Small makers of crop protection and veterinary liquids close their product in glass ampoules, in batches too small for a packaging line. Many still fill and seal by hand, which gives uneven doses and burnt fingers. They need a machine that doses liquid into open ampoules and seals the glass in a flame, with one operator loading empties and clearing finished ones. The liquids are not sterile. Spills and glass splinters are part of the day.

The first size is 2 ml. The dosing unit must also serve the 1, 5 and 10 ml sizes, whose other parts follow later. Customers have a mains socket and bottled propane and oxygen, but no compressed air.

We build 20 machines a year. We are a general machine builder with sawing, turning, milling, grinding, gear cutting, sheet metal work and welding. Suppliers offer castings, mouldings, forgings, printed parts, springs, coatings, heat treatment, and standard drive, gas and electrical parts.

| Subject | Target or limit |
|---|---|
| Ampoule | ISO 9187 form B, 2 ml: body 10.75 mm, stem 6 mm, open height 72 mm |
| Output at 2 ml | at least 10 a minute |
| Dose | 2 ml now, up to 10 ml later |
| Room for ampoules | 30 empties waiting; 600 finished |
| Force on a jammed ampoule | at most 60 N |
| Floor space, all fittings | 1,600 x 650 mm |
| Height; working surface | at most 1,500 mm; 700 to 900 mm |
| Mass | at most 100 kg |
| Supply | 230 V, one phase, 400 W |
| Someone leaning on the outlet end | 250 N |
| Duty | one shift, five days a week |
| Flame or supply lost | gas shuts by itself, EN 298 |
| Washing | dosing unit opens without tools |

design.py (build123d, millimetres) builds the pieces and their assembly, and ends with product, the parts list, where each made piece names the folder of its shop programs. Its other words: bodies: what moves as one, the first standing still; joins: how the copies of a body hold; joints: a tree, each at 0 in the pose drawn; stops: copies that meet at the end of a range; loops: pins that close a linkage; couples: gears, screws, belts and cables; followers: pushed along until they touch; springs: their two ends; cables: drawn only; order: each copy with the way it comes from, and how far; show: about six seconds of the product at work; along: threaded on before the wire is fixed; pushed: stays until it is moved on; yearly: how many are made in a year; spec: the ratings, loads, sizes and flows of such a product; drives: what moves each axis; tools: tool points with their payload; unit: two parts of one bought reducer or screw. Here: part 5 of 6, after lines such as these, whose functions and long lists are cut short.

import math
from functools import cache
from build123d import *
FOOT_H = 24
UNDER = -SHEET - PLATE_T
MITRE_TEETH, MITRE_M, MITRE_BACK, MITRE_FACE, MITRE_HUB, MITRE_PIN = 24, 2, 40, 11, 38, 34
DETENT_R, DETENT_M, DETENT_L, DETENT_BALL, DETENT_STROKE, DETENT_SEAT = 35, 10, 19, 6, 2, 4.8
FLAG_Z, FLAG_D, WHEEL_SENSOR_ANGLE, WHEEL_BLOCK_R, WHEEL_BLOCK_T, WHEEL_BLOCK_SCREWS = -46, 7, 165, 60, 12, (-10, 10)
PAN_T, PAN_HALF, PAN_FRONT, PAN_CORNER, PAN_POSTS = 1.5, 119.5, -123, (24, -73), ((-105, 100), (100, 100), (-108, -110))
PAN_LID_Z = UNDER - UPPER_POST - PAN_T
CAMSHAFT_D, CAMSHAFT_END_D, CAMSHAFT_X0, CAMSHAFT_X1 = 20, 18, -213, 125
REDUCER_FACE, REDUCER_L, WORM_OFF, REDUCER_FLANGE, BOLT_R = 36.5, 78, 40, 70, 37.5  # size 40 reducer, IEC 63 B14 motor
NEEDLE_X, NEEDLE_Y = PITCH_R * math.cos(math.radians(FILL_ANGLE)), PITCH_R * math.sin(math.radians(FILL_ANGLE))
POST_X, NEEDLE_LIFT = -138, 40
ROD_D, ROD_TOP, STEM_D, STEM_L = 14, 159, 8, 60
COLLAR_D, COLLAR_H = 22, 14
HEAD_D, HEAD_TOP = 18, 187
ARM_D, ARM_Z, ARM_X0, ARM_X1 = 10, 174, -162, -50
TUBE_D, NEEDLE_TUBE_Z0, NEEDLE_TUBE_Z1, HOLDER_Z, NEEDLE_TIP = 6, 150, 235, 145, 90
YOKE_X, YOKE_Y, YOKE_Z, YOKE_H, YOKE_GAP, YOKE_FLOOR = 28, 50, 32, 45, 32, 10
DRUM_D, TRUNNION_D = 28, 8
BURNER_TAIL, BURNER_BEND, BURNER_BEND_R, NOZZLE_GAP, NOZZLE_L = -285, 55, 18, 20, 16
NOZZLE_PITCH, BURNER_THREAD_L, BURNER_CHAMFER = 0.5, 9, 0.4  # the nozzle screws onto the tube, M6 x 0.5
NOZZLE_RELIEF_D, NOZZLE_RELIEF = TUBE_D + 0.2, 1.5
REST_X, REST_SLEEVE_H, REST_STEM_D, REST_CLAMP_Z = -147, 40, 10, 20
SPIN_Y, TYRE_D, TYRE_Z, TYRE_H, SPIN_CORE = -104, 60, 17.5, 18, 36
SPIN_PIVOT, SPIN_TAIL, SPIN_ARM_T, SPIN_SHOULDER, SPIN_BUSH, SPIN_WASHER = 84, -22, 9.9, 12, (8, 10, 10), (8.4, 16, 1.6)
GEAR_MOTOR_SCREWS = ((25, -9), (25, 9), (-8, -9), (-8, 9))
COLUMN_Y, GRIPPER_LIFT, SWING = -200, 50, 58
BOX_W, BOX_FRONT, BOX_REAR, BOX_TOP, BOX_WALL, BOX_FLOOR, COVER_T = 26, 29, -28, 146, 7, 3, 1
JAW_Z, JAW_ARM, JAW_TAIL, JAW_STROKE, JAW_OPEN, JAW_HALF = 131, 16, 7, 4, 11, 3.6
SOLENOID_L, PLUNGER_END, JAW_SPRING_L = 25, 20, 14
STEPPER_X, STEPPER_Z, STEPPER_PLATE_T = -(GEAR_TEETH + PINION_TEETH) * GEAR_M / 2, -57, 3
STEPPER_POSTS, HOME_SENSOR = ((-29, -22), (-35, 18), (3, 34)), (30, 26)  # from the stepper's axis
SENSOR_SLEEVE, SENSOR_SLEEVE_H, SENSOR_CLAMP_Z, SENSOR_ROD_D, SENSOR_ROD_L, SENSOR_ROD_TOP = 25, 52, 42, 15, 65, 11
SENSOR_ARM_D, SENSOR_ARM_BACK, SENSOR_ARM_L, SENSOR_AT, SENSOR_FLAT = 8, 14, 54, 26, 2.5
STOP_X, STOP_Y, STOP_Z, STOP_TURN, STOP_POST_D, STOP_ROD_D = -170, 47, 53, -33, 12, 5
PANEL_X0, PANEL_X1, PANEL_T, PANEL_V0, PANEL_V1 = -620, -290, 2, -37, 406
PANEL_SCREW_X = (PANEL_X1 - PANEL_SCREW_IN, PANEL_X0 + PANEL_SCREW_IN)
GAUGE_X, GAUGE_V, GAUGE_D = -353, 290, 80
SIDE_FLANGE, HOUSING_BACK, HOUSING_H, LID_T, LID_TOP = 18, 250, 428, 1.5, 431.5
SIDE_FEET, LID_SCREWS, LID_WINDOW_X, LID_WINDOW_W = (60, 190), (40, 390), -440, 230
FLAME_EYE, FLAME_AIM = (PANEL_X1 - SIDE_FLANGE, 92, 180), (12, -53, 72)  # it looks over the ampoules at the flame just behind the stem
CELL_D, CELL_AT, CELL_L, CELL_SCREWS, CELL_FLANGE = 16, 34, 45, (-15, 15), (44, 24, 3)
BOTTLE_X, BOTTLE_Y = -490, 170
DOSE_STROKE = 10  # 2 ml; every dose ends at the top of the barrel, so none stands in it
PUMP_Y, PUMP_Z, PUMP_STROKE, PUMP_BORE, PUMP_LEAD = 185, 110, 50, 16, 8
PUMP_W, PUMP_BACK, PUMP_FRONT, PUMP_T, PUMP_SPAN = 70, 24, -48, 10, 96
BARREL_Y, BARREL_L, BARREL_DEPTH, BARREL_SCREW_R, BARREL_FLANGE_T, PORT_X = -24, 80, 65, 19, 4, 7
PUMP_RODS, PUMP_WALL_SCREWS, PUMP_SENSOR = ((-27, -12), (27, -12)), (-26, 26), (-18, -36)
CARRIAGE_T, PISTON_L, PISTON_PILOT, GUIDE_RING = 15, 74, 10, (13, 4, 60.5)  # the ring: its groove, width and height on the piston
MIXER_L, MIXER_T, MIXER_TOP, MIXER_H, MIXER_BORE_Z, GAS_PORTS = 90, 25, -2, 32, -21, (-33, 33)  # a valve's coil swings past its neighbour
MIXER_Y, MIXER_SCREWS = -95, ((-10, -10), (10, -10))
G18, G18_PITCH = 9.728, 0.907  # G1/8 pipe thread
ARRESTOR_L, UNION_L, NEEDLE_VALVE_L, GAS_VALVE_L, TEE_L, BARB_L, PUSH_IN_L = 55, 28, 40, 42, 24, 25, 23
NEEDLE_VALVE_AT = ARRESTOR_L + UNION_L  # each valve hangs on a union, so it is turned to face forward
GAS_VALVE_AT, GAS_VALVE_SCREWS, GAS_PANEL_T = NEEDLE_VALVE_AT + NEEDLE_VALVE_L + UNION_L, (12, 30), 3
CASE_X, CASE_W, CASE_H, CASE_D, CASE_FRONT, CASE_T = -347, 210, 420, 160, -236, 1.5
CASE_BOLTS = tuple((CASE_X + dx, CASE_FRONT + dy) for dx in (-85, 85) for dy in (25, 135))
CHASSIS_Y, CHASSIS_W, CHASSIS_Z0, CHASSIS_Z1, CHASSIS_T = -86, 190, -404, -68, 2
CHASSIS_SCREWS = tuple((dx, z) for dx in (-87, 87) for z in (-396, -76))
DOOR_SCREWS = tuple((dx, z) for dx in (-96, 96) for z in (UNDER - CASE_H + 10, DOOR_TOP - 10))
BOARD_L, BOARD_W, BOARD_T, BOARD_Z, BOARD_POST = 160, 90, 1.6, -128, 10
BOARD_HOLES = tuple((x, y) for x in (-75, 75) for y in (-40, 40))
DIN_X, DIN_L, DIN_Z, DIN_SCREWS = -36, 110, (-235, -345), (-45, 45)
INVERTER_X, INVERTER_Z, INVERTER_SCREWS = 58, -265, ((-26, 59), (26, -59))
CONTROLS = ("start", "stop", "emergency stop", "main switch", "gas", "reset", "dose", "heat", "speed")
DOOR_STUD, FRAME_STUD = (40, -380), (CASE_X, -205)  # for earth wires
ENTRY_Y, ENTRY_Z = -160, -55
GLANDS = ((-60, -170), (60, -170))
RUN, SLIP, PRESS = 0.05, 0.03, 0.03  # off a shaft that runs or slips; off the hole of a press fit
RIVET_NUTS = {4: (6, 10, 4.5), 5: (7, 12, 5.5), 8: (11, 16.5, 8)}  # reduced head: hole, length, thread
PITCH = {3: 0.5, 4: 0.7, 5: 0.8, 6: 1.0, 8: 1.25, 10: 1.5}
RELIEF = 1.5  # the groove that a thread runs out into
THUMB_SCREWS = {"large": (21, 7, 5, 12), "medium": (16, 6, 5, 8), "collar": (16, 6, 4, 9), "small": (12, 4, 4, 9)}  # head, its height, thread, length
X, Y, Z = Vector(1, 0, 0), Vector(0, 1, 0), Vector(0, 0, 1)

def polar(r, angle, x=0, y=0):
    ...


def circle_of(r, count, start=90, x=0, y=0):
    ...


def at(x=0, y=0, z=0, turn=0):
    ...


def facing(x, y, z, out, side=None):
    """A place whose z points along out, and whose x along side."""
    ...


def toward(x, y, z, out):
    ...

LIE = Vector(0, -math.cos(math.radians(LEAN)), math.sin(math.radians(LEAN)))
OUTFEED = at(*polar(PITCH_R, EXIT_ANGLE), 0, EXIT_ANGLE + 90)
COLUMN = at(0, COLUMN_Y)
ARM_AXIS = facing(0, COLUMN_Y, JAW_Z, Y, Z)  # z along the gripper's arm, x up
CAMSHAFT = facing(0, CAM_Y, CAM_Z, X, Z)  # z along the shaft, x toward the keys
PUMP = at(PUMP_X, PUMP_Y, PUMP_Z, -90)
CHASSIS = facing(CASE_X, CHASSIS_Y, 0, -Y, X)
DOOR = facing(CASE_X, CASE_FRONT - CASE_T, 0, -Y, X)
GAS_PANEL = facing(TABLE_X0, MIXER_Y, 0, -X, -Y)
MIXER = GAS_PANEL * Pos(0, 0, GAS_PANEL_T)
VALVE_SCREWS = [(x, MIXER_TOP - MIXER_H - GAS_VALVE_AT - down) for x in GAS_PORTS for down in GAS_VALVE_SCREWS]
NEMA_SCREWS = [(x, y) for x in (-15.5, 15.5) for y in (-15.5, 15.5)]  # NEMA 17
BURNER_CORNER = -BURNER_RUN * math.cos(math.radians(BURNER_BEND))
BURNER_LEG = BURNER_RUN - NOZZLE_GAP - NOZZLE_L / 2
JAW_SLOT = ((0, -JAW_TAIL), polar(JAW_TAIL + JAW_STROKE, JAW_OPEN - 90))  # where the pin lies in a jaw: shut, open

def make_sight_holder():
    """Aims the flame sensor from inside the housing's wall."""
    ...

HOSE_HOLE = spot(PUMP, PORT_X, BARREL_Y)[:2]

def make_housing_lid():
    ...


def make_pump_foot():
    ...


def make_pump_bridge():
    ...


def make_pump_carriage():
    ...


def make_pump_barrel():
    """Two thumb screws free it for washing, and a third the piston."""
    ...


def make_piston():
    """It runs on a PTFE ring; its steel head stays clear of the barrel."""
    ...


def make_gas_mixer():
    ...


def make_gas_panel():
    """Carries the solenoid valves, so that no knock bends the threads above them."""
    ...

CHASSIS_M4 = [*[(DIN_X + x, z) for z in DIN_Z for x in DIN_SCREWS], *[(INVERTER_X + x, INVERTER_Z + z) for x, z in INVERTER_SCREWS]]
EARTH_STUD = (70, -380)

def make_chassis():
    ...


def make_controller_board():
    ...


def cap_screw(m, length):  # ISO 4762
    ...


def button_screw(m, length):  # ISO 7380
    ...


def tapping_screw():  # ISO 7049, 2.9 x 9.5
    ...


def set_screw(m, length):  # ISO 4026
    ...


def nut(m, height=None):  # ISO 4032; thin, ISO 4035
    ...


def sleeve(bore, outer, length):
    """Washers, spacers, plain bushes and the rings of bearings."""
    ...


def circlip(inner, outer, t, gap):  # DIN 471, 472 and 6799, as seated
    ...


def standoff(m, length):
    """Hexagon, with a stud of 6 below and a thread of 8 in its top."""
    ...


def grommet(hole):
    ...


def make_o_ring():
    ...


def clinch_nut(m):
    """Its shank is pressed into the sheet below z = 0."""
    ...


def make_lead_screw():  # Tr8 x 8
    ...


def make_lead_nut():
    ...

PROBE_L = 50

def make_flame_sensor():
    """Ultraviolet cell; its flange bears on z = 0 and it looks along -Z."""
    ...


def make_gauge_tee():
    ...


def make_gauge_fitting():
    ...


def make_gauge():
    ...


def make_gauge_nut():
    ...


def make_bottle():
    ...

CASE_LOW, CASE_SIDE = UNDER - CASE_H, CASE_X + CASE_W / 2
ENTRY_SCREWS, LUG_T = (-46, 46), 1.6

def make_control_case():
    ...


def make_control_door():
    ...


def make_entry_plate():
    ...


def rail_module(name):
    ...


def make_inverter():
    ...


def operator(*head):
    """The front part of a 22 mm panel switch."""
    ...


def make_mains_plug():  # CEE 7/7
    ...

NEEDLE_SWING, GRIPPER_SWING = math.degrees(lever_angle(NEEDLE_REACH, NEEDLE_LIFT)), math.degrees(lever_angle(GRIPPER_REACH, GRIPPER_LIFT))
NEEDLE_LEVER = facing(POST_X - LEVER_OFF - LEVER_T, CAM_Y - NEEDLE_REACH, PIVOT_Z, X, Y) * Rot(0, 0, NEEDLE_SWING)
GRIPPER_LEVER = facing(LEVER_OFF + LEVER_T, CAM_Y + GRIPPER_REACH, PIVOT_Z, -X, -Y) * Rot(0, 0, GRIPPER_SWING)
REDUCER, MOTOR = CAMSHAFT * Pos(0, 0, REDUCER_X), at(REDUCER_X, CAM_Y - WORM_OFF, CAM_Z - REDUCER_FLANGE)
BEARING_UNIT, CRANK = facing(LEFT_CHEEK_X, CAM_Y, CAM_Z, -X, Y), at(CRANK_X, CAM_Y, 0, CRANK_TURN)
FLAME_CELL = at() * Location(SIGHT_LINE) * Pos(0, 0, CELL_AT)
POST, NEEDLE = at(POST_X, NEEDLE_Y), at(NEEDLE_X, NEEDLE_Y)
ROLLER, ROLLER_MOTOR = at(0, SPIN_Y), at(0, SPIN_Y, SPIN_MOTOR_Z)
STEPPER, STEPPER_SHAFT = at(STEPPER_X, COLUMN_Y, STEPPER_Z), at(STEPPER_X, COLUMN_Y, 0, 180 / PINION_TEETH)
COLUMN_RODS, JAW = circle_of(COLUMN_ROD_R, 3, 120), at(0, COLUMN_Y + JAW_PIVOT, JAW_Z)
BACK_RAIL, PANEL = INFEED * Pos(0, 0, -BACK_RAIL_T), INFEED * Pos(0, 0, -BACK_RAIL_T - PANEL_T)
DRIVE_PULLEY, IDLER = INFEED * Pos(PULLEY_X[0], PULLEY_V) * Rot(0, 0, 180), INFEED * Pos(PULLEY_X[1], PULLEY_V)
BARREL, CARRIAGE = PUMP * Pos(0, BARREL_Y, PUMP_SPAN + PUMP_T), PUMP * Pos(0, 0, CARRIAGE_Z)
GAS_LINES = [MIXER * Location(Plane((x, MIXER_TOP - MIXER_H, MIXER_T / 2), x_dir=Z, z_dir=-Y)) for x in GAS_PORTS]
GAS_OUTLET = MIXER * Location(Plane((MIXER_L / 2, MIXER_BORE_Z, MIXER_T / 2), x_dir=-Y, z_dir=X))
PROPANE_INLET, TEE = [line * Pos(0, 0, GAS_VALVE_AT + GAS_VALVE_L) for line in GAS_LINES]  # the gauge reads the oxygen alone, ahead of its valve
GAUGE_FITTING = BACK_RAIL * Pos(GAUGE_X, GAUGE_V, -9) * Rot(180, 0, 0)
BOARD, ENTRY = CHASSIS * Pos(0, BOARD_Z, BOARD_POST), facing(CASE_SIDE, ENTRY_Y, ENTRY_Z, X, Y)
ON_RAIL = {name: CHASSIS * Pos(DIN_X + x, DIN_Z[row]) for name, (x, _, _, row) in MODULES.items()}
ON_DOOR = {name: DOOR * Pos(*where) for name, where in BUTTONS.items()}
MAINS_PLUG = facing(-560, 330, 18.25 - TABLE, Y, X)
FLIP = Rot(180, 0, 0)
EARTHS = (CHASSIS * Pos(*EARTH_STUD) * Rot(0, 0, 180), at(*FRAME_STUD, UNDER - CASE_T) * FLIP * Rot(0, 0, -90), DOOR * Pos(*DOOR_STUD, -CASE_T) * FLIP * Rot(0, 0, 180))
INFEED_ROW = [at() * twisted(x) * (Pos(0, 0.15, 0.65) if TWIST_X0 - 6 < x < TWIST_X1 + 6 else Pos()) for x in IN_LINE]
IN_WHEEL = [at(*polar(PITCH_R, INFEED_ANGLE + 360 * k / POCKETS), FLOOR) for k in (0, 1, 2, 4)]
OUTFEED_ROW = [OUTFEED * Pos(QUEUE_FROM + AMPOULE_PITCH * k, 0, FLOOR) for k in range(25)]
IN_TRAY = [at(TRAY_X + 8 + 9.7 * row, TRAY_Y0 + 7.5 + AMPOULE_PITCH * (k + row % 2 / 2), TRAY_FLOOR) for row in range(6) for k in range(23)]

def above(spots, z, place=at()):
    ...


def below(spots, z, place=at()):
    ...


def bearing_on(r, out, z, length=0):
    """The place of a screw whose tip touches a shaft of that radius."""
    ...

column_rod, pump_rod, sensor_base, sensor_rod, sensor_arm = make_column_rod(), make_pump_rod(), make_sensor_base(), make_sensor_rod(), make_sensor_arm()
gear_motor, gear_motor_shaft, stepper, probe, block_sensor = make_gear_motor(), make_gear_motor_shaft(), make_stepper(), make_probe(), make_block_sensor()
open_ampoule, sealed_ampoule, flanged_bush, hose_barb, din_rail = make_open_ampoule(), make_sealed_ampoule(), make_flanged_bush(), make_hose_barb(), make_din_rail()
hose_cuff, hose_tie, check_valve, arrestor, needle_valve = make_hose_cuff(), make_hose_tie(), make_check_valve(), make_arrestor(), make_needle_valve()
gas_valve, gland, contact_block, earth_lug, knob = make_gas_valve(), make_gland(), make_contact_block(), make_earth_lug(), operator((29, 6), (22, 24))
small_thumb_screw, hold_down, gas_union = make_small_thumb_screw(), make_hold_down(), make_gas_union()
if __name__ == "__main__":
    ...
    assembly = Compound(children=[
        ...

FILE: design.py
        BACK_RAIL * Pos(GAUGE_X, GAUGE_V) * make_gauge(),  # Gauge-1
        PANEL * Pos(GAUGE_X, GAUGE_V) * FLIP * make_gauge_nut(),  # Gauge nut-1
        GAUGE_FITTING * make_gauge_fitting(),  # Gauge fitting-1
        at() * make_sight_holder(),  # Sight holder-1
        FLAME_CELL * make_flame_sensor(),  # Flame sensor-1
        *[place * tapping_screw() for place in (*[FLAME_CELL * Pos(dx, 0, CELL_FLANGE[2]) for dx in CELL_SCREWS], *[at(z=dz) * toward(FLAME_EYE[0] + PANEL_T, *FLAME_EYE[1:], X) for dz in CELL_SCREWS])],  # Sight screw
        facing(0, HOUSING_BACK + LID_T, 0, -Y, X) * make_housing_lid(),  # Housing lid-1
        *[facing(x, HOUSING_BACK + LID_T, z, Y) * button_screw(4, 6) for x in PANEL_SCREW_X for z in LID_SCREWS],  # Lid screw
        at(*HOSE_HOLE, LID_TOP) * grommet(14),  # Hose grommet-1
        at(BOTTLE_X, BOTTLE_Y) * make_bottle(),  # Bottle-1
        # dosing pump
        PUMP * make_pump_foot(),  # Pump foot-1
        PUMP * Pos(0, 0, PUMP_SPAN) * make_pump_bridge(),  # Pump bridge-1
        *[PUMP * toward(x, PUMP_BACK + PANEL_T, z + PUMP_T / 2, Y) * cap_screw(4, 12) for x in PUMP_WALL_SCREWS for z in (0, PUMP_SPAN)],  # Pump wall screw
        *[place * pump_rod for place in above(PUMP_RODS, 0, PUMP)],  # Pump rod
        *[PUMP * Pos(x, y) * bearing_on((8 - RUN) / 2, X * math.copysign(1, x), z + PUMP_T / 2, 4) * set_screw(4, 4) for x, y in PUMP_RODS for z in (0, PUMP_SPAN)],  # Pump set screw
        PUMP * stepper,  # Pump stepper-1
        PUMP * make_lead_screw(),  # Lead screw-1
        CARRIAGE * make_lead_nut(),  # Lead nut-1
        *[place * cap_screw(3, 14) for place in above(NEMA_SCREWS, PUMP_T, PUMP)],  # Pump stepper screw
        CARRIAGE * make_pump_carriage(),  # Pump carriage-1
        *[place * sleeve(8, 10, 12) for place in above(PUMP_RODS, 1.5, CARRIAGE)],  # Carriage bush
        *[place * cap_screw(3, 10) for place in below(circle_of(8, 2, 0), -3.5, CARRIAGE)],  # Lead nut screw
        CARRIAGE * Pos(0, BARREL_Y, CARRIAGE_T) * make_piston(),  # Piston-1
        CARRIAGE * Pos(0, BARREL_Y, CARRIAGE_T + GUIDE_RING[2] + 0.05) * circlip(GUIDE_RING[0], PUMP_BORE - RUN, GUIDE_RING[1] - 0.1, 1),  # Piston guide ring-1
        CARRIAGE * Pos(0, BARREL_Y, CARRIAGE_T + PISTON_L - 5.7) * make_o_ring(),  # Piston ring-1
        BARREL * make_pump_barrel(),  # Pump barrel-1
        BARREL * Pos(-PORT_X, 0, BARREL_L) * check_valve,  # Suction valve-1
        BARREL * Pos(PORT_X, 0, BARREL_L) * check_valve,  # Delivery valve-1
        # gas
        MIXER * make_gas_mixer(),  # Gas mixer-1
        GAS_PANEL * make_gas_panel(),  # Gas panel-1
        *[place * cap_screw(5, 45) for place in above(MIXER_SCREWS, MIXER_T, MIXER)],  # Mixer screw
        *[place * arrestor for place in GAS_LINES],  # Flashback arrestor
        *[place * Pos(0, 0, z - UNION_L) * gas_union for z in (NEEDLE_VALVE_AT, GAS_VALVE_AT) for place in GAS_LINES],  # Gas union
        *[place * Pos(0, 0, NEEDLE_VALVE_AT) * needle_valve for place in GAS_LINES],  # Needle valve
        *[place * Pos(0, 0, GAS_VALVE_AT) * gas_valve for place in GAS_LINES],  # Gas valve
        *[place * cap_screw(4, 8) for place in below(VALVE_SCREWS, 0, GAS_PANEL)],  # Gas valve screw
        TEE * make_gauge_tee(),  # Gauge tee-1
        *[place * hose_barb for place in (PROPANE_INLET, TEE * Pos(0, 0, TEE_L), GAS_OUTLET)],  # Hose barb
        # control box
        at() * make_control_case(),  # Control case-1
        *[place * cap_screw(6, 12) for place in below(CASE_BOLTS, UNDER - CASE_T)],  # Case screw
        DOOR * make_control_door(),  # Control door-1
        *[place * button_screw(4, 6) for place in above(DOOR_SCREWS, 0, DOOR)],  # Door screw
        ENTRY * make_entry_plate(),  # Entry plate-1
        *[ENTRY * Pos(dy, 0, 5) * button_screw(4, 8) for dy in ENTRY_SCREWS],  # Entry screw
        *[place * gland for place in below([(CASE_X + dx, y) for dx, y in GLANDS], CASE_LOW)],  # Gland
        CHASSIS * make_chassis(),  # Chassis-1
        *[place * button_screw(4, 6) for place in above(CHASSIS_SCREWS, 0, CHASSIS)],  # Chassis screw
        *[place * clinch_nut(4) for place in below([*CHASSIS_M4, EARTH_STUD], -CHASSIS_T, CHASSIS)],  # Chassis nut
        *[place * clinch_nut(3) for place in below(BOARD_HOLES, -BOARD_POST - CHASSIS_T, BOARD)],  # Board nut
        *[place * earth_lug for place in EARTHS],  # Earth lug
        *[place * Pos(0, 0, LUG_T) * sleeve(4.1, 7.6, 0.9) for place in EARTHS],  # Earth lock washer
        EARTHS[0] * Pos(0, 0, LUG_T + 0.9) * button_screw(4, 8),  # Chassis earth screw-1
        EARTHS[1] * Pos(0, 0, LUG_T + 0.9) * button_screw(4, 12),  # Frame earth screw-1
        EARTHS[2] * Pos(0, 0, LUG_T + 0.9) * nut(4),  # Door earth nut-1
        *[CHASSIS * Pos(DIN_X, z) * din_rail for z in DIN_Z],  # DIN rail
        *[place * button_screw(4, 6) for place in above(CHASSIS_M4[:4], 1, CHASSIS)],  # DIN rail screw
        ON_RAIL["breaker"] * rail_module("breaker"),  # Circuit breaker-1
        ON_RAIL["contactor"] * rail_module("contactor"),  # Contactor-1
        ON_RAIL["safety relay"] * rail_module("safety relay"),  # Safety relay-1
        ON_RAIL["burner control"] * rail_module("burner control"),  # Burner control-1
        ON_RAIL["supply"] * rail_module("supply"),  # Power supply-1
        ON_RAIL["terminals"] * rail_module("terminals"),  # Terminal block-1
        CHASSIS * Pos(INVERTER_X, INVERTER_Z) * make_inverter(),  # Inverter-1
        *[place * button_screw(4, 8) for place in above(CHASSIS_M4[4:], 4, CHASSIS)],  # Inverter screw
        *[place * standoff(3, BOARD_POST) for place in above(BOARD_HOLES, -BOARD_POST, BOARD)],  # Board standoff
        BOARD * make_controller_board(),  # Controller board-1
        *[place * button_screw(3, 8) for place in above(BOARD_HOLES, BOARD_T, BOARD)],  # Board screw
        ON_DOOR["start"] * operator((29, 10), (23, 12)),  # Start button-1
        ON_DOOR["stop"] * operator((29, 10), (23, 15)),  # Stop button-1
        ON_DOOR["emergency stop"] * operator((29, 10), (20, 22), (40, 36)),  # Emergency stop-1
        ON_DOOR["main switch"] * operator((36, 8), (24, 26)),  # Main switch-1
        ON_DOOR["gas"] * operator((29, 10), (20, 24)),  # Gas switch-1
        ON_DOOR["reset"] * operator((29, 10), (23, 12)),  # Reset button-1
        *[ON_DOOR[name] * contact_block for name in CONTROLS[:6]],  # Contact block
        *[ON_DOOR[name] * knob for name in CONTROLS[6:]],  # Setting knob
        *[ON_DOOR[name] * contact_block for name in CONTROLS[6:]],  # Potentiometer

        MAINS_PLUG * make_mains_plug(),  # Mains plug-1
        # ampoules
        *[place * open_ampoule for place in INFEED_ROW],  # Empty ampoule
        *[place * open_ampoule for place in IN_WHEEL],  # Ampoule in pocket
        *[place * sealed_ampoule for place in OUTFEED_ROW],  # Sealed ampoule
        *[place * sealed_ampoule for place in IN_TRAY],  # Finished ampoule
    ])


# ---------------------------------------------------------------- product


def copies(name, count, first=1):
    return [f"{name}-{k}" for k in range(first, first + count)]


def one(*names):
    return [f"{name}-1" for name in names]


def point(place, x=0, y=0, z=0):
    return [round(v, 3) for v in (place * Pos(x, y, z)).position]


def way(place, along=Z):
    return [round(v, 5) for v in (place * Pos(along)).position - place.position]


def made(material, finish, *names, **more):
    return {name: {"folder": name.lower().replace(" ", "_").replace("-", "_"), "material": material, "finish": finish, **more} for name in names}


def standard(size, *names, finish="stainless steel", **more):
    return {name: {"bought": size, "finish": finish, **more} for name in names}


def unit(text, material, finish, grams, *names, **more):
    return {name: {"bought": text, "material": material, "finish": finish, "grams": grams, **more} for name in names}


def thread(male, d, start, end, pitch=None):
    return {"male": male, "d": d, "pitch": pitch or PITCH[d], "from": list(start), "to": list(end)}


def along_z(male, d, z0, z1, pitch=None, spots=((0, 0),)):
    return [thread(male, d, (x, y, z0), (x, y, z1), pitch) for x, y in spots]


def gas_threads(length):
    return along_z(True, G18, 0, -7, G18_PITCH) + along_z(False, G18, length, length - 8, G18_PITCH)


def rivet_thread(m):
    _, length, threaded = RIVET_NUTS[m]
    return along_z(False, m, threaded - length, -length)


def put(names, out=Z, travel=40):
    return {"put": names, "from": list(out), "travel": travel}


def path(names, *moves):
    return {"put": names, "path": [list(move) for move in moves]}


def group(name, first, *steps):
    return {"group": name, "steps": [{"put": first}, *steps]}


def hinge(name, on, moves, place, axis=Z, **more):
    return {"name": name, "type": "hinge", "on": on, "moves": moves, "at": point(place), "axis": list(axis), **more}


def slide(name, on, moves, place, axis, travel, **more):
    return {"name": name, "type": "slide", "on": on, "moves": moves, "at": point(place), "axis": list(axis), "range": travel, **more}


def joined(how, first, others):
    return [[other, first, how] for other in others]


def pairs(how, first, second):
    return [[a, b, how] for a, b in zip(first, second)]


S304, S303, S316, ALU, C45 = "stainless steel 304", "stainless steel 303", "stainless steel 316", "aluminium 6061-T6", "steel C45"
STEEL, BRIGHT, BLACK, WHITE = "stainless steel", "polished stainless steel", "blackened steel", "#ece7dc paint"
REDUCER_NAME = "worm gearbox size 40, 60:1, IEC 63 B14 input, hollow shaft 18, with torque limiter set to 6 N m"
MOTOR_NAME = "three-phase motor IEC 63 B14, 4 poles, 230 V 0.18 kW"
GEAR_MOTOR_NAME = "worm gear motor 46 x 32, 24 V 6 W, 60 rpm, 0.28 N m"
SWING_NAME, PUMP_NAME = "stepper motor NEMA 17 x 40, 1.2 A, 0.4 N m", "lead screw stepper motor NEMA 17 x 40, 1.2 A, Tr8 x 8 x 100, with nut"
SOLENOID_NAME, FOLLOWER_NAME = "tubular pull solenoid 20 x 25, 24 V 16 W, 25 % duty, stroke 4", "cam follower bearing KR16, 16 x 11, stud M6"
CASE_NAME, UNIT_NAME = "steel enclosure 420 x 210 x 160, IP54, ordered with its cut-outs", "flange bearing unit UCFL204"
DETENT_NAME = "ball plunger M10 x 19, slot, steel, 20 to 40 N"
BUSH = "mild steel strip with sintered bronze and PTFE lining"
NEMA_THREADS = along_z(False, 3, 0, -4.5, spots=NEMA_SCREWS)
SWITCH_THREAD = along_z(True, 22, -2, -14, 1)

PIECES = {
    **made(S304, STEEL, "Long rail", "End rail", "Cross rail", "Leg", "Base rail", "Tie rail", "Floor plate", "Outer guide", "Guide foot", "Near rail",
           "Exit finger", "Tray arm", "Tray bearer", "Burner tube", "Burner tail", "Gripper tube", "Gripper nose", "Waste funnel", "Funnel spout", "Spout collar",
           "Waste chute", "Bin shelf", "Hold-down", "Row pusher", "Gas panel"),
    **made("phenolic laminate", "#7d6449 plastic", "Lower disc", "Upper disc"),
    **made(S304, BRIGHT, "Top sheet"),
    **made("aluminium 6063-T6", "aluminium", "Long trim", "End trim", "Fence"),
    **made("galvanised steel DX51D", "zinc steel", "Tray", "Chassis", "Pan lid", "Geneva pan"),
    **made("steel DC01", WHITE, "Front panel", "Right side", "Left side", "Housing lid", "Head cover"),
    **made(ALU, "aluminium", "Mechanism plate", "Left cheek", "Right cheek", "Spindle housing", "Crank block", "Pillar", "Roller arm", "Spring block", "Turret ring", "Stepper plate",
           "Column disc", "Gripper head", "Burner yoke", "Back rail", "Drive pulley", "Pump foot", "Pump bridge", "Pump carriage", "Wheel hub", "Needle fork",
           "Geneva hub", "Sensor block", "Roller housing", "Pulley bracket", "Spindle spacer", "Roller spacer", "Turret spacer"),
    **made(S303, STEEL, "Spindle", "Wheel cap", "Needle sleeve", "Lift rod", "Clamp collar", "Needle head", "Needle arm", "Large thumb screw", "Thumb screw",
           "Collar screw", "Small thumb screw", "Burner base", "Burner stem", "Burner drum", "Knurled nut", "Rest base", "Burner rest", "Roller hub", "Roller shaft", "Turret", "Column rod",
           "Gripper sleeve", "Pull rod", "Sensor base", "Sensor rod", "Sensor arm", "Stop post", "Stop rod", "Stop grip", "Pump rod", "Roller upstand"),
    **made(S316, STEEL, "Needle tube", "Needle holder", "Pump barrel", "Piston"),
    **made(C45, BLACK, "Core tube", "Camshaft", "Needle cam", "Gripper cam", "Geneva wheel", "Geneva crank", "Needle stub", "Gripper stub", "Needle lever", "Gripper lever", "Tappet", "Turret gear"),
    **made("brass C360", "brass", "Gas mixer", "Pinion", "Jaw", "Clutch washer"),
    **made("copper", "copper", "Nozzle"),
    **made("acetal (POM)", "white plastic", "Belt bed", "Idler pulley", "Top guide"),
    **made("rubber EPDM", "black rubber", "Roller tyre"),
    **made("PA12", "#8d8f8c plastic", "Twist block", "Front mitre guard", "Rear mitre guard", "Sight holder"),
    **made("spring steel", "steel", "Needle spring", "Gripper spring", "Jaw spring", "Roller spring"),
    **made("FR4", "green plastic", "Controller board"),
    **made(S303, STEEL, "Head stem"),
    **standard("ISO10642 M8x30", "Plate bolt"), **standard("ISO10642 M6x25", "Pillar screw"), **standard("ISO10642 M4x35", "Pedestal screw"),
    **standard("ISO10642 M4x25", "Floor screw"), **standard("ISO10642 M4x20", "Fence screw"), **standard("ISO10642 M4x16", "Flange screw", "Trim screw"),
    **standard("ISO10642 M4x12", "Back rail screw"), **standard("ISO10642 M4x10", "Disc screw"), **standard("ISO10642 M3x16", "Turret ring screw"),
    **standard("ISO10642 M3x10", "Belt motor screw", "Guide screw"), **standard("ISO4762 M6x30", "Cheek screw"), **standard("ISO4762 M6x12", "Stub screw", "Case screw"),
    **standard("ISO10642 M3x14", "Roller motor screw"), **standard("ISO4762 M6x50", "Crank block screw"), **standard("ISO4762 M6x20", "Reducer screw"),
    **standard("ISO4762 M6x16", "Solenoid screw"), **standard("ISO4762 M5x45", "Mixer screw"), **standard("ISO4762 M5x25", "Stop post screw"),
    **standard("ISO4762 M5x16", "Spindle housing screw", "Shelf screw"), **standard("TAPPING 2.9x9.5", "Sight screw"),
    **standard("ISO4762 M5x8", "Burner clamp screw", finish=BLACK), **standard("ISO4762 M4x20", "Spring block screw", "Bed screw", "Bracket screw"),
    **standard("ISO4762 M4x16", "Guard screw", "Guard bolt", "Twist block screw"), **standard("ISO4762 M4x12", "Side screw", "Pump wall screw"),
    **standard("ISO4762 M4x10", "Stepper plate screw"), **standard("ISO4762 M3x40", "Ampoule sensor screw"), **standard("ISO4762 M3x14", "Pump stepper screw"),
    **standard("ISO4762 M4x8", "Pan screw", "Gas valve screw"), **standard("ISO4762 M3x20", "Column rod screw"), **standard("ISO7380 M6x12", "Yoke screw"),
    **standard("ISO4762 M3x10", "Lead nut screw", "Roller housing screw"), **standard("ISO4762 M3x6", "Swing stepper screw"), **standard("ISO7380 M6x16", "Wheel screw"),
    **standard("ISO7380 M4x12", "Guide foot screw", "Frame earth screw", "Sensor block screw"), **standard("ISO7380 M4x8", "Entry screw", "Inverter screw", "Chassis earth screw"),
    **standard("ISO7380 M4x6", "Panel screw", finish=BLACK), **standard("ISO7380 M4x6", "Hold-down screw", "Lid screw", "Door screw", "Chassis screw", "DIN rail screw"),
    **standard("ISO7380 M3x14", "Lift sensor screw"), **standard("ISO7380 M3x8", "Head screw", "Top guide screw", "Board screw"),
    **standard("ISO7380 M3x5", "Cover screw"), **standard("ISO4017 M10x25", "Bearing bolt"), **standard("ISO4017 M5x12", "Motor bolt"),
    **standard("ISO4026 M6x8", "Cam set screw"), **standard("ISO4026 M6x5", "Bearing set screw"), **standard("ISO4026 M5x6", "Fork set screw"),
    **standard("ISO4026 M4x10", "Core set screw"), **standard("ISO4026 M4x8", "Roller set screw"), **standard("ISO4026 M4x5", "Gear set screw"),
    **standard("ISO4026 M4x4", "Pump set screw"), **standard("ISO4026 M3x6", "Pulley set screw", "Sleeve set screw"), **standard("ISO4026 M3x5", "Pinion set screw"),
    **standard("ISO4026 M3x4", "Coupling set screw", "Gripper set screw"), **standard("ISO4032 M10", "Foot nut"),
    **standard("ISO4032 M6", "Follower nut", "Idler nut"), **standard("ISO4032 M4", "Side nut", "Floor nut", "Door earth nut"), **standard("ISO4035 M8x1", "Sensor nut"),
    **standard("ISO10511 M4", "Guard nut"), **standard("ISO10511 M3", "Guide nut"), **standard("ISO7089 M4", "Twist block washer"),
    **standard("CLINCH M4", "Panel nut", "Lid nut", "Hold-down nut", "Chassis nut", finish="zinc steel"), **standard("CLINCH M3", "Board nut", finish="zinc steel"),
    **standard("ISO7089 M6", "Solenoid washer", "Crank block washer"), **standard("DIN6799 5", "Plunger clip", flexible=True),
    **standard("ISO2338 8x120", "Guide pin"), **standard("ISO2338 6x20", "Cheek dowel"), **standard("ISO2338 5x26", "Wheel dowel"), **standard("ISO2338 4x36", "Crank gear pin"),
    **standard("ISO2338 2x12", "Jaw pivot"), **standard("ISO2338 2x7", "Jaw pin"), **standard("ORING 12x2", "Piston ring", finish="black rubber", material="rubber FKM"),
    **standard("BEARING 6004", "Spindle bearing outer ring", "Spindle bearing inner ring", finish="steel"), **standard("GLAND M16", "Gland", finish="grey plastic"),
    **standard("BEARING 6801", "Roller bearing outer ring", "Roller bearing inner ring", finish="steel"),
    **unit(DETENT_NAME, "mild steel", BLACK, 8.9, "Clutch plunger", threads=along_z(True, DETENT_M, -DETENT_L, 0)), **unit(DETENT_NAME, "hardened steel", "steel", 0.9, "Clutch ball"),
    **unit("hardened dowel pin ISO 8734 6 x 14", "bearing steel 100Cr6", "steel", 3.1, "Geneva pin"),
    **unit("thin section ball bearing 61808-2RS, 40 x 52 x 7", "bearing steel 100Cr6", "steel", 17, "Turret bearing outer ring", "Turret bearing inner ring"),
    **unit("bore circlip DIN 472 42 x 1.75, groove 44.5 x 1.85", "spring steel", BLACK, 5.4, "Spindle circlip", flexible=True),
    **unit("bore snap ring SB 52 without lugs, 2.3 x 1.5, groove 53.5 x 1.6", "spring steel", BLACK, 4, "Turret circlip", flexible=True),
    **unit("shaft circlip DIN 471 20 x 1.2, groove 19 x 1.3", "spring steel", BLACK, 1.3, "Mitre circlip", flexible=True),
    **unit("piston guide ring 16 x 13 x 3.9, split, virgin PTFE", "PTFE", "white plastic", 0.6, "Piston guide ring", flexible=True),
    **unit("shaft circlip DIN 471 12 x 1, groove 11.5 x 1.1", "spring steel", BLACK, 0.5, "Lever circlip", flexible=True),
    **unit("rotary shaft seal 20 x 35 x 7, type A, nbr", "rubber NBR", "black rubber", 10, "Spindle seal"),
    **unit("rod wiper 14 x 20 x 3, nbr", "rubber NBR", "black rubber", 0.6, "Wiper"),
    **unit("feather key 5 x 5 x 12 with round ends, DIN 6885", C45, "steel", 2.1, "Spindle key"),
    **unit("feather key 6 x 6 x 14 with round ends, DIN 6885", C45, "steel", 3.6, "Mitre key"),
    **unit("feather key 6 x 6 x 20 with round ends, DIN 6885", C45, "steel", 5.3, "Cam key"),
    **unit("feather key 6 x 6 x 32 with round ends, DIN 6885", C45, "steel", 8.7, "Reducer key"),
    **unit("sintered bronze flanged bush 12 x 18 x 12, flange 24 x 3", "sintered bronze", "bronze", 15, "Crank bush"),
    **unit("wrapped composite bush 14 x 16 x 15", BUSH, "steel", 5.3, "Needle bush"), **unit("wrapped composite bush 12 x 14 x 10", BUSH, "steel", 3.1, "Lever bush"),
    **unit("wrapped composite bush 10 x 12 x 12", BUSH, "steel", 3.1, "Core bush"), **unit("wrapped composite bush 8 x 10 x 12", BUSH, "steel", 2.5, "Carriage bush"),
    **unit("wrapped composite bush 6 x 8 x 10", BUSH, "brass", 1.6, "Column bush"), **unit("wrapped composite bush 8 x 10 x 6", BUSH, "steel", 1.3, "Pulley bush"),
    **unit("wrapped composite bush 8 x 10 x 10", BUSH, "steel", 2.1, "Roller arm bush"), **unit("ptfe washer M8, 8.4 x 16 x 1.6", "PTFE", "white plastic", 0.5, "Roller arm washer"),
    **unit("shoulder screw 8 x 12, M6, ISO 7379, 12.9", "alloy steel 12.9", BLACK, 12, "Roller arm screw", threads=along_z(True, 6, 0, -11)),
    **unit("shoulder screw 8 x 40, M6, ISO 7379, 12.9", "alloy steel 12.9", BLACK, 23, "Idler screw", threads=along_z(True, 6, 0, -11)),
    **unit("hexagon standoff M4 x 40, male-female, steel", "steel", "zinc steel", 12, "Stepper standoff", "Lid standoff", threads=along_z(True, 4, 0, -6) + along_z(False, 4, 40, 32)),
    **unit("hexagon standoff M4 x 20, male-female, steel", "steel", "zinc steel", 6, "Pan standoff", threads=along_z(True, 4, 0, -6) + along_z(False, 4, 20, 12)),
    **unit("large or penny washer ISO7093 M6, 18 x 1.6, zinc steel", "steel", "zinc steel", 2.8, "Stub washer", "Yoke washer"),
    **unit("hexagon standoff M3 x 10, male-female, brass", "brass", "brass", 2, "Board standoff", threads=along_z(True, 3, 0, -6) + along_z(False, 3, 10, 2)),
    **unit("aluminium round spacer M4 x 10, plain, outside 8", "aluminium", "aluminium", 1, "Floor spacer"),
    **unit("aluminium round spacer M3 x 20, plain, outside 6", "aluminium", "aluminium", 1.1, "Sensor spacer"),
    **unit("rubber grommet for a 12 mm hole, 12 x 8, 2 mm panel", "rubber", "#e3dac6 rubber", 0.9, "Lead grommet", flexible=True),
    **unit("rubber grommet for a 14 mm hole, 14 x 10, 1.5 mm panel", "rubber", "black rubber", 1, "Hose grommet", flexible=True),
    **unit("rubber grommet for a 25 mm hole, 25 x 19, 2 mm panel", "rubber", "black rubber", 3, "Housing grommet", flexible=True),
    **unit("nylon cable bush for a 6 mm hole, 7 long", "PA6", "black plastic", 0.1, "Lead bush"),
    **unit("tube end plug for tube 40 x 40 x 1-2.5", "LDPE", "black plastic", 9, "Tube plug"),
    **unit("blind rivet nut M10, flat head, sheet 1-3.5, steel", "steel", "zinc steel", 9, "Rivet nut", threads=along_z(False, 10, -10, -20)),
    **unit("blind rivet nut M4, reduced head, sheet 0.5-3, steel", "steel", "zinc steel", 1.1, "Trim rivet nut", threads=rivet_thread(4)),
    **unit("blind rivet nut M5, reduced head, sheet 0.5-3, steel", "steel", "zinc steel", 1.6, "Rail rivet nut", threads=rivet_thread(5)),
    **unit("blind rivet nut M8, reduced head, sheet 0.5-3, steel", "steel", "zinc steel", 5.3, "Plate rivet nut", threads=rivet_thread(8)),
    **unit("bare ring terminal 2.5 mm2, M4", "copper, tinned", "tin", 1.2, "Earth lug"),
    **unit("spring lock washer M4, DIN 127 B, 4.1 x 7.6 x 0.9", "spring steel", "zinc steel", 0.2, "Earth lock washer"),
    **unit("machine foot with stud M10 x 50 and a base of 50, 350 kg", "steel", "black plastic", 62, "Levelling foot", threads=along_z(True, 10, FOOT_H, FOOT_H + 50)),
    **unit(FOLLOWER_NAME, "bearing steel 100Cr6", "steel", 8, "Follower stud", threads=along_z(True, 6, -8, -16)),
    **unit(FOLLOWER_NAME, "bearing steel 100Cr6", "steel", 11, "Follower roller"),
    **unit("mitre gear module 2, 24 teeth, hardened, bore 20 with keyway", C45, "steel", 150, "Camshaft mitre gear", threads=[thread(False, 6, (0, MITRE_HUB / 2, MITRE_PIN), (0, CAMSHAFT_D / 2, MITRE_PIN))]),
    **unit("mitre gear module 2, 24 teeth, hardened, bore 12 with pin hole", C45, "steel", 190, "Crank mitre gear"),
    **unit(UNIT_NAME, "cast iron", "#3f5f52 paint", 388, "Bearing unit"),
    **unit(UNIT_NAME, "bearing steel 100Cr6", "steel", 72, "Bearing unit ring", threads=[thread(False, 6, (14.1, 0, 29.3), (CAMSHAFT_D / 2, 0, 29.3))]),
    **unit(REDUCER_NAME, "aluminium", "#8a8d8f paint", 1500, "Reducer case", threads=along_z(False, 6, REDUCER_FACE, REDUCER_FACE - 11, spots=circle_of(BOLT_R, 4, 45))),
    **unit(REDUCER_NAME, "bronze", "steel", 750, "Reducer wheel"), **unit(REDUCER_NAME, "steel", "steel", 220, "Reducer worm"),
    **unit(MOTOR_NAME, "aluminium", "black paint", 4265, "Motor", threads=along_z(False, 5, 0, -8.5, spots=circle_of(BOLT_R, 4, 45))),
    **unit(MOTOR_NAME, "steel", "steel", 35, "Motor shaft"),
    **unit(GEAR_MOTOR_NAME, "zinc", "zinc steel", 147, "Gear motor", threads=along_z(False, 3, 0, -5, spots=GEAR_MOTOR_SCREWS)),
    **unit(GEAR_MOTOR_NAME, "steel", "steel", 9, "Gear motor shaft"),
    **unit(SWING_NAME, "steel", "black paint", 265, "Swing stepper", threads=NEMA_THREADS), **unit(SWING_NAME, "steel", "steel", 15, "Swing stepper shaft"),
    **unit(PUMP_NAME, "steel", "black paint", 262, "Pump stepper", threads=NEMA_THREADS), **unit(PUMP_NAME, "steel", "steel", 48, "Lead screw"),
    **unit(PUMP_NAME, "brass", "brass", 12, "Lead nut"),
    **unit(SOLENOID_NAME, "steel", "zinc steel", 42, "Solenoid", threads=along_z(False, 6, BOX_REAR + BOX_WALL, BOX_REAR + BOX_WALL + 8)),
    **unit(SOLENOID_NAME, "steel", "steel", 8, "Plunger", threads=along_z(False, 3, PLUNGER_END, PLUNGER_END - 7.5)),
    **unit("endless flat belt 25 x 1.2, elastic polyurethane, 582 long", "rubber", "#2f3230 rubber", 21, "Belt"),  # stretched 1 %: about 18 N on each pulley
    **unit("inductive proximity sensor M8 x 1 x 50, 2 mm on all metals, 24 V NPN", "stainless steel", STEEL, 15, "Proximity sensor", threads=along_z(True, 8, 0, -PROBE_L, 1)),
    **unit("ultraviolet flame cell 20 x 65 with a two-hole flange, for the burner control", "aluminium", "black paint", 45, "Flame sensor"),
    **unit("sintered flame arrestor plug 4.5 x 4, pores of 50 um, for oxy-fuel torches", S316, STEEL, 0.3, "Flame barrier"),
    **unit("gastronorm pan GN 1/4 x 100, 2.8 l", S304, STEEL, 560, "Waste bin"),
    **unit("heat-shrink sleeve for a 5 mm lead", "rubber", "black rubber", 0.4, "Lead sleeve"),
    **unit("photoelectric sensor for clear glass 26 x 18 x 8, 24 V NPN", "PBT", "black plastic", 9, "Ampoule sensor"),
    **unit("inductive block sensor 26 x 18 x 8, 5 mm on all metals, 24 V NPN", "PBT", "black plastic", 9, "Lift sensor"),
    **unit("filling cannula 1.6 x 40 with Luer hub", S316, STEEL, 2, "Cannula"),
    **unit("silicone hose end, bore 5 stretched to 6", "silicone", "#efe9db rubber", 1, "Hose cuff"), **unit("cable tie 2.5 x 100", "PA6", "#efe9db plastic", 0.2, "Hose tie", flexible=True),
    **unit("end of a rubber hose for fuel gas, ISO 3821, bore 5, over its 6 mm barbs", "rubber NBR", "#e3dac6 rubber", 1.2, "Gas hose cuff"),
    **unit("one-ear hose clamp 10.5, 5 wide", S304, STEEL, 1, "Hose clamp"),
    **unit("cone-seat union G1/8, male and female, for gas and oxygen", "brass", "brass", 36, "Gas union", threads=gas_threads(UNION_L)),
    **unit("non-return valve M5 with face seal, 316 and FKM, opens at 0.1 bar from its 6 mm hose tail", S316, STEEL, 7, "Suction valve", threads=along_z(True, 5, 0, -5)),
    **unit("non-return valve M5 with face seal, 316 and FKM, opens at 0.1 bar toward its 6 mm hose tail", S316, STEEL, 7, "Delivery valve", threads=along_z(True, 5, 0, -5)),
    **unit("flashback arrestor G1/8, ISO 5175", "brass", "brass", 95, "Flashback arrestor", threads=gas_threads(ARRESTOR_L)),
    **unit("needle valve G1/8 for gas and oxygen", "brass", "brass", 90, "Needle valve", threads=gas_threads(NEEDLE_VALVE_L)),
    **unit("solenoid valve G1/8, normally closed, 24 V 5 W, for gas and oxygen", "brass", "black plastic", 190, "Gas valve",
           threads=gas_threads(GAS_VALVE_L) + [thread(False, 4, (-MIXER_T / 2, 0, z), (7 - MIXER_T / 2, 0, z)) for z in GAS_VALVE_SCREWS]),
    **unit("run tee G1/8 with a push-in branch for tube 4, for oxygen", "brass", "brass", 35, "Gauge tee", threads=gas_threads(TEE_L)),
    **unit("push-in connector, socket G1/8 with face seal, tube 4, for oxygen", "brass", "brass", 15, "Gauge fitting", threads=along_z(False, G18, 0, 8, G18_PITCH)),
    **unit("hose barb fitting G1/8, hose 5 mm, straight, brass", "brass", "brass", 13, "Hose barb", threads=along_z(True, G18, 0, -7, G18_PITCH)),
    **unit("pressure gauge 80 mm for oxygen, 0 to 2.5 bar, back entry G1/8", "stainless steel", STEEL, 210, "Gauge", threads=along_z(True, G18, 0, -16, G18_PITCH)),
    **unit("lock nut G1/8", "brass", "brass", 4, "Gauge nut", threads=along_z(False, G18, 0, 5, G18_PITCH)),
    **unit("laboratory bottle 1 l", "glass", "clear", 560, "Bottle", prop=True),
    **unit("ampoule 2 ml, ISO 9187 form B, open", "glass", "clear", 2.4, "Empty ampoule", "Ampoule in pocket", prop=True),
    **unit("ampoule 2 ml, ISO 9187 form B, filled and sealed", "glass", "clear", 4.1, "Sealed ampoule", prop=True),
    **unit("ampoule 2 ml, ISO 9187 form B, filled and sealed", "glass", "#d8d2a8 clear", 4.1, "Finished ampoule", prop=True),
    **unit(CASE_NAME, "steel", "#c9cbc8 paint", 3500, "Control case", threads=[
        *[thread(False, 4, (CASE_X + dx, CHASSIS_Y + CHASSIS_T, z), (CASE_X + dx, CHASSIS_Y + CHASSIS_T + 6.5, z)) for dx, z in CHASSIS_SCREWS],
        *[thread(False, 4, (CASE_X + dx, CASE_FRONT, z), (CASE_X + dx, CASE_FRONT + 3, z)) for dx, z in DOOR_SCREWS],
        *[thread(False, 4, (CASE_SIDE, ENTRY_Y + dy, ENTRY_Z), (CASE_SIDE - CASE_T, ENTRY_Y + dy, ENTRY_Z)) for dy in ENTRY_SCREWS],
        *along_z(False, 16, CASE_LOW, CASE_LOW + CASE_T, 1.5, [(CASE_X + dx, y) for dx, y in GLANDS])]),
    **unit("screwed door for enclosure 420 x 210, ordered with its cut-outs and earth stud", "steel", "#c9cbc8 paint", 1020, "Control door",
           threads=along_z(True, 4, -CASE_T, -CASE_T - 7, spots=[DOOR_STUD])),
    **unit("cable entry plate with 16 membranes", "PA6", "grey plastic", 20, "Entry plate"),
    **unit("mounting rail TH35 x 7.5, 110 long", "steel", "zinc steel", 36, "DIN rail"),
    **unit("circuit breaker C6, 230 V, clips on a DIN rail", "PA6", "grey plastic", 120, "Circuit breaker"),
    **unit("contactor 230 V 20 A with a mirror contact, 24 V coil, clips on a DIN rail", "PA6", "grey plastic", 230, "Contactor"),
    **unit("safety relay 24 V, two channels, monitored manual reset, 6 A, clips on a DIN rail", "PA6", "yellow plastic", 190, "Safety relay"),
    **unit("burner control 24 V for a UV cell and lighting by hand, EN 298, locks out on flame loss, clips on a DIN rail", "PA6", "grey plastic", 180, "Burner control"),
    **unit("power supply 230 V to 24 V 4 A, fused, clips on a DIN rail", "PC", "grey plastic", 270, "Power supply"),
    **unit("terminal block, five ways with earth, 24 A, clips on a DIN rail", "PA6", "grey plastic", 55, "Terminal block"),
    **unit("frequency inverter 230 V single phase, 0.2 kW 1.6 A", "PC-ABS", "dark grey plastic", 600, "Inverter"),
    **unit("push button 22 mm, green, 24 V", "PA6", "green plastic", 15, "Start button", threads=SWITCH_THREAD),
    **unit("push button 22 mm, red, 24 V", "PA6", "red plastic", 15, "Stop button", threads=SWITCH_THREAD),
    **unit("push button 22 mm, blue, 24 V", "PA6", "blue plastic", 15, "Reset button", threads=SWITCH_THREAD),
    **unit("selector switch 22 mm, off, on and a sprung third position, 24 V", "PA6", "black plastic", 22, "Gas switch", threads=SWITCH_THREAD),
    **unit("emergency stop button 22 mm, latching, 24 V", "PA6", "red plastic", 35, "Emergency stop", threads=SWITCH_THREAD),
    **unit("main switch 22 mm, two poles, 230 V 16 A", "PA6", "black plastic", 30, "Main switch", threads=SWITCH_THREAD),
    **unit("knob head 22 mm for a potentiometer", "PA6", "black plastic", 20, "Setting knob", threads=SWITCH_THREAD),
    **unit("potentiometer 10 k with ring nut for a 22 mm knob head", "PA6", "black plastic", 35, "Potentiometer", threads=along_z(False, 22, -CASE_T, -CASE_T - 14, 1)),
    **unit("mains plug CEE 7/7, 230 V 16 A", "PVC", "black plastic", 45, "Mains plug"),
    **unit("contact block with ring nut for a 22 mm switch, 230 V 16 A", "PA6", "black plastic", 40, "Contact block", threads=along_z(False, 22, -CASE_T, -CASE_T - 14, 1)),
}
# Threads between two made pieces
for name, threads in {
    "Large thumb screw": along_z(True, 5, 0, THUMB_SCREWS["large"][3] - RELIEF), "Thumb screw": along_z(True, 5, 0, THUMB_SCREWS["medium"][3] - RELIEF),
    "Collar screw": along_z(True, 4, 0, THUMB_SCREWS["collar"][3] - RELIEF),
    "Small thumb screw": along_z(True, 4, 0, THUMB_SCREWS["small"][3] - RELIEF), "Needle head": along_z(False, 5, HEAD_TOP, ARM_Z + ARM_D / 2),
    "Needle arm": along_z(False, 4, ARM_X1, NEEDLE_X + TUBE_D / 2), "Knurled nut": along_z(False, 6, 0, 7),
    "Clamp collar": [thread(False, 4, (0, -COLLAR_D / 2, COLLAR_H / 2), (0, -ROD_D / 2, COLLAR_H / 2))],
    "Burner drum": [thread(False, 5, (0, DRUM_D / 2, 0), (0, TUBE_D / 2, 0)), *along_z(True, 6, YOKE_Y / 2 - 1, YOKE_Y / 2 + 6)],
    "Burner tube": [thread(True, TUBE_D, *[(*polar(BURNER_LEG - back, BURNER_BEND, BURNER_CORNER), 0) for back in (0, BURNER_THREAD_L)], NOZZLE_PITCH)],
    "Nozzle": along_z(False, TUBE_D, -NOZZLE_L / 2, -NOZZLE_RELIEF, NOZZLE_PITCH),
    "Rest base": [thread(False, 5, (0, -10, REST_CLAMP_Z), (0, -REST_STEM_D / 2, REST_CLAMP_Z))],
    "Sensor base": [thread(False, 5, (0, -SENSOR_SLEEVE / 2, SENSOR_CLAMP_Z), (0, -SENSOR_ROD_D / 2, SENSOR_CLAMP_Z))],
    "Sensor rod": along_z(False, 5, SENSOR_ROD_TOP, SENSOR_ARM_D / 2), "Stop post": along_z(False, 5, STOP_Z + 9.5, STOP_Z + STOP_ROD_D / 2),
    "Pull rod": along_z(True, 3, PLUNGER_END - 6, PLUNGER_END - 1.1), "Stepper plate": along_z(False, 8, 0, STEPPER_PLATE_T, 1, [HOME_SENSOR]),
    "Pump foot": along_z(False, 8, 0, PUMP_T, 1, [PUMP_SENSOR]), "Piston": along_z(False, 5, 1 - CARRIAGE_T, 14 - CARRIAGE_T),
    "Pump bridge": along_z(False, 4, PUMP_T, 0, spots=circle_of(BARREL_SCREW_R, 2, 0, 0, BARREL_Y)),
    "Sensor block": [thread(False, 8, *[(s * WHEEL_BLOCK_T / 2, 0, FLAG_Z - PAN_LID_Z - PAN_T) for s in (-1, 1)], 1)],
}.items():
    PIECES[name]["threads"] = threads

BODIES = {
    "frame": one("Mechanism plate"),
    "camshaft": one("Camshaft", "Mitre key", "Reducer key", "Needle cam", "Gripper cam", "Camshaft mitre gear", "Mitre circlip", "Reducer wheel", "Bearing unit ring", "Bearing set screw")
    + copies("Cam key", 2) + copies("Cam set screw", 3),
    "motor rotor": one("Motor shaft", "Reducer worm"),
    "crank": one("Geneva crank", "Geneva pin", "Crank mitre gear", "Crank gear pin"),
    "star wheel": one("Spindle", "Geneva hub", "Geneva wheel", "Clutch washer", "Wheel hub", "Lower disc", "Upper disc", "Wheel dowel", "Wheel cap") + copies("Spindle bearing inner ring", 2)
    + copies("Spindle key", 2) + copies("Clutch plunger", 3) + copies("Clutch ball", 3) + copies("Wheel screw", 2) + copies("Disc screw", 3) + copies("Ampoule in pocket", len(IN_WHEEL)),
    "needle lever": one("Needle lever", "Lever bush") + copies("Follower stud", 2) + copies("Follower roller", 2) + copies("Follower nut", 2),
    "gripper lever": ["Gripper lever-1", "Lever bush-2"] + copies("Follower stud", 2, 3) + copies("Follower roller", 2, 3) + copies("Follower nut", 2, 3),
    "needle": one("Lift rod", "Needle fork", "Fork set screw", "Clamp collar", "Needle head", "Needle arm", "Needle tube", "Needle holder", "Cannula", "Small thumb screw",
                  "Large thumb screw", "Collar screw", "Hose cuff", "Hose tie"),
    "turret": one("Turret", "Turret gear", "Gear set screw") + copies("Turret bearing inner ring", 2) + copies("Core bush", 2) + copies("Column bush", 3),
    "swing rotor": one("Swing stepper shaft", "Pinion", "Pinion set screw"),
    "gripper": one("Core tube", "Tappet", "Lead bush", "Column disc", "Head stem", "Core set screw", "Gripper head", "Head cover", "Solenoid", "Solenoid washer", "Solenoid screw", "Gripper sleeve",
                   "Sleeve set screw", "Gripper tube", "Gripper nose", "Jaw pivot") + copies("Gripper set screw", 2) + copies("Column rod", 3) + copies("Column rod screw", 3)
    + copies("Head screw", 2) + copies("Cover screw", 4),
    "plunger": one("Plunger", "Plunger clip", "Pull rod", "Jaw pin"),
    "right jaw": ["Jaw-1"],
    "left jaw": ["Jaw-2"],
    "roller arm": one("Roller arm", "Roller arm bush", "Gear motor", "Roller housing", "Roller spacer") + copies("Roller motor screw", 4) + copies("Roller housing screw", 2)
    + copies("Roller bearing outer ring", 2),
    "roller": one("Gear motor shaft", "Roller shaft", "Coupling set screw", "Roller hub", "Roller set screw", "Roller tyre") + copies("Roller bearing inner ring", 2),
    "drive pulley": ["Gear motor shaft-2", "Drive pulley-1", "Pulley set screw-1"],
    "idler": one("Idler pulley"),
    "lead screw": one("Lead screw"),
    "piston": one("Pump carriage", "Lead nut", "Piston", "Piston ring", "Piston guide ring") + ["Large thumb screw-3"] + copies("Carriage bush", 2) + copies("Lead nut screw", 2),
}

HOSE_ENDS = one("Hose cuff") + copies("Gas hose cuff", 2)
# Screws on parts that turn or shake get thread locker, and the G1/8 threads a sealant fit for oxygen; neither is listed
JOINS = [
    *joined("weld", "Tie rail-1", copies("Base rail", 2)),
    *[[f"Leg-{k}", f"{rail}-{(k + 1) // 2}", "weld"] for k in range(1, 5) for rail in ("Base rail", "Cross rail")],
    *[[long, other, "weld"] for long in copies("Long rail", 2) for other in copies("Cross rail", 2) + copies("End rail", 2)],
    *[[arm, other, "weld"] for arm in copies("Tray arm", 2) for other in ("Cross rail-2", "End rail-2", *copies("Tray bearer", 2))],
    ["Waste chute-1", "Bin shelf-1", "weld"], *joined("braze", "Funnel spout-1", one("Waste funnel", "Spout collar")),
    *pairs("press", copies("Tube plug", 4), copies("Base rail", 2) * 2),
    # Rivet nuts are upset behind the tube's wall by a setting tool; their bulge is not drawn
    *pairs("crimp", copies("Rivet nut", 4), sorted(copies("Base rail", 2) * 2)),
    *pairs("crimp", copies("Trim rivet nut", 14), sorted(copies("Long rail", 2) * 3) + sorted(copies("End rail", 2) * 4)),
    *pairs("crimp", copies("Plate rivet nut", 4), sorted(copies("Cross rail", 2) * 2)), *pairs("crimp", copies("Rail rivet nut", 4), ["End rail-1"] * 2 + ["Cross rail-2"] * 2),
    *pairs("press", copies("Panel nut", 8) + copies("Lid nut", 4), [side for count in (4, 2) for side in one("Right side", "Left side") for _ in range(count)]),
    *joined("press", "Front panel-1", copies("Hold-down nut", 2)), *joined("press", "Chassis-1", copies("Chassis nut", 7) + copies("Board nut", 4)),
    *joined("rests", "Top sheet-1", one("Bottle", "Spout collar")), *[["Tray-1", under, "rests"] for under in copies("Tray arm", 2) + copies("Tray bearer", 2)],
    ["Waste bin-1", "Bin shelf-1", "rests"], ["Row pusher-1", "Belt-1", "rests"],
    *joined("press", "Spindle-1", copies("Spindle bearing inner ring", 2)), ["Spindle seal-1", "Spindle housing-1", "press"],
    ["Wheel dowel-1", "Wheel hub-1", "press"], *joined("press", "Geneva crank-1", one("Geneva pin", "Crank gear pin")),
    *joined("press", "Crank block-1", copies("Crank bush", 2)),
    *pairs("press", copies("Lever bush", 2), one("Needle lever", "Gripper lever")),
    *joined("press", "Left cheek-1", copies("Cheek dowel", 2)), *joined("press", "Right cheek-1", copies("Cheek dowel", 2, 3)),
    ["Guide pin-1", "Mechanism plate-1", "press"], *joined("press", "Needle sleeve-1", copies("Needle bush", 2) + one("Wiper")),
    ["Needle holder-1", "Needle tube-1", "weld"],
    # The cannula is twisted onto its Luer cone by hand, and a cuff is its hose's own end, pushed on
    ["Cannula-1", "Needle holder-1", "press"], *pairs("press", HOSE_ENDS, ["Needle tube-1", "Burner tail-1", "Hose barb-3"]), *pairs("tie", copies("Hose tie", 2), HOSE_ENDS),
    ["Hose clamp-1", "Gas hose cuff-2", "clamp"], ["Burner tail-1", "Burner tube-1", "braze"], ["Flame barrier-1", "Nozzle-1", "press"],
    ["Roller tyre-1", "Roller hub-1", "glue"], ["Roller upstand-1", "Top sheet-1", "glue"], *joined("press", "Roller shaft-1", copies("Roller bearing inner ring", 2)),
    *joined("press", "Turret-1", copies("Turret bearing inner ring", 2) + copies("Core bush", 2) + copies("Column bush", 3)),
    ["Pulley bush-1", "Pulley bracket-1", "press"], ["Roller arm bush-1", "Roller arm-1", "press"],
    ["Gripper nose-1", "Gripper tube-1", "braze"], ["Jaw pivot-1", "Gripper nose-1", "press"], ["Jaw pin-1", "Pull rod-1", "press"],
    ["Lead bush-1", "Tappet-1", "press"], ["Stop grip-1", "Stop rod-1", "press"], *joined("press", "Pump carriage-1", copies("Carriage bush", 2)),
    *joined("snap", "Top sheet-1", copies("Lead grommet", 3) + one("Housing grommet")), ["Hose grommet-1", "Housing lid-1", "snap"],
    *joined("snap", "DIN rail-1", one("Circuit breaker", "Contactor", "Safety relay", "Burner control")), *joined("snap", "DIN rail-2", one("Power supply", "Terminal block")),
]

JOINTS = [
    hinge("camshaft", "frame", "camshaft", CAMSHAFT, X),
    hinge("motor rotor", "frame", "motor rotor", MOTOR),
    hinge("crank", "frame", "crank", CRANK),
    hinge("star wheel", "frame", "star wheel", at()),
    hinge("needle lever", "frame", "needle lever", NEEDLE_LEVER, X, range=[-2 * NEEDLE_SWING, 0]),
    slide("needle lift", "frame", "needle", POST, Z, [-NEEDLE_LIFT, 0]),
    hinge("gripper lever", "frame", "gripper lever", GRIPPER_LEVER, -X, range=[-2 * GRIPPER_SWING, 0]),
    hinge("swing", "frame", "turret", COLUMN, -Z, range=[0, SWING]),
    hinge("swing rotor", "frame", "swing rotor", STEPPER, -Z),
    slide("gripper lift", "turret", "gripper", COLUMN, Z, [-GRIPPER_LIFT, 0]),
    slide("jaws", "gripper", "plunger", ARM_AXIS, -Y, [0, JAW_STROKE]),
    hinge("right jaw", "gripper", "right jaw", JAW, -Z, range=[0, JAW_OPEN]),
    hinge("left jaw", "gripper", "left jaw", JAW, Z, range=[0, JAW_OPEN]),
    hinge("roller arm", "frame", "roller arm", at(SPIN_PIVOT, SPIN_Y, UNDER), range=[0, 1.25]),
    hinge("roller", "roller arm", "roller", ROLLER),
    hinge("belt", "frame", "drive pulley", DRIVE_PULLEY, -LIE),
    hinge("idler", "frame", "idler", IDLER, -LIE),
    slide("pump", "frame", "piston", CARRIAGE, Z, [DOSE_STROKE - PUMP_STROKE, DOSE_STROKE]),
    hinge("lead screw", "frame", "lead screw", PUMP, -Z),
]

SLOT_WAY = Vector(*JAW_SLOT[1]) - Vector(*JAW_SLOT[0])
OUT = Vector(way(OUTFEED, Y))
PUMP_SIDE = Vector(way(PUMP, X))

MECHANISM = group(
    "mechanism", one("Mechanism plate"),
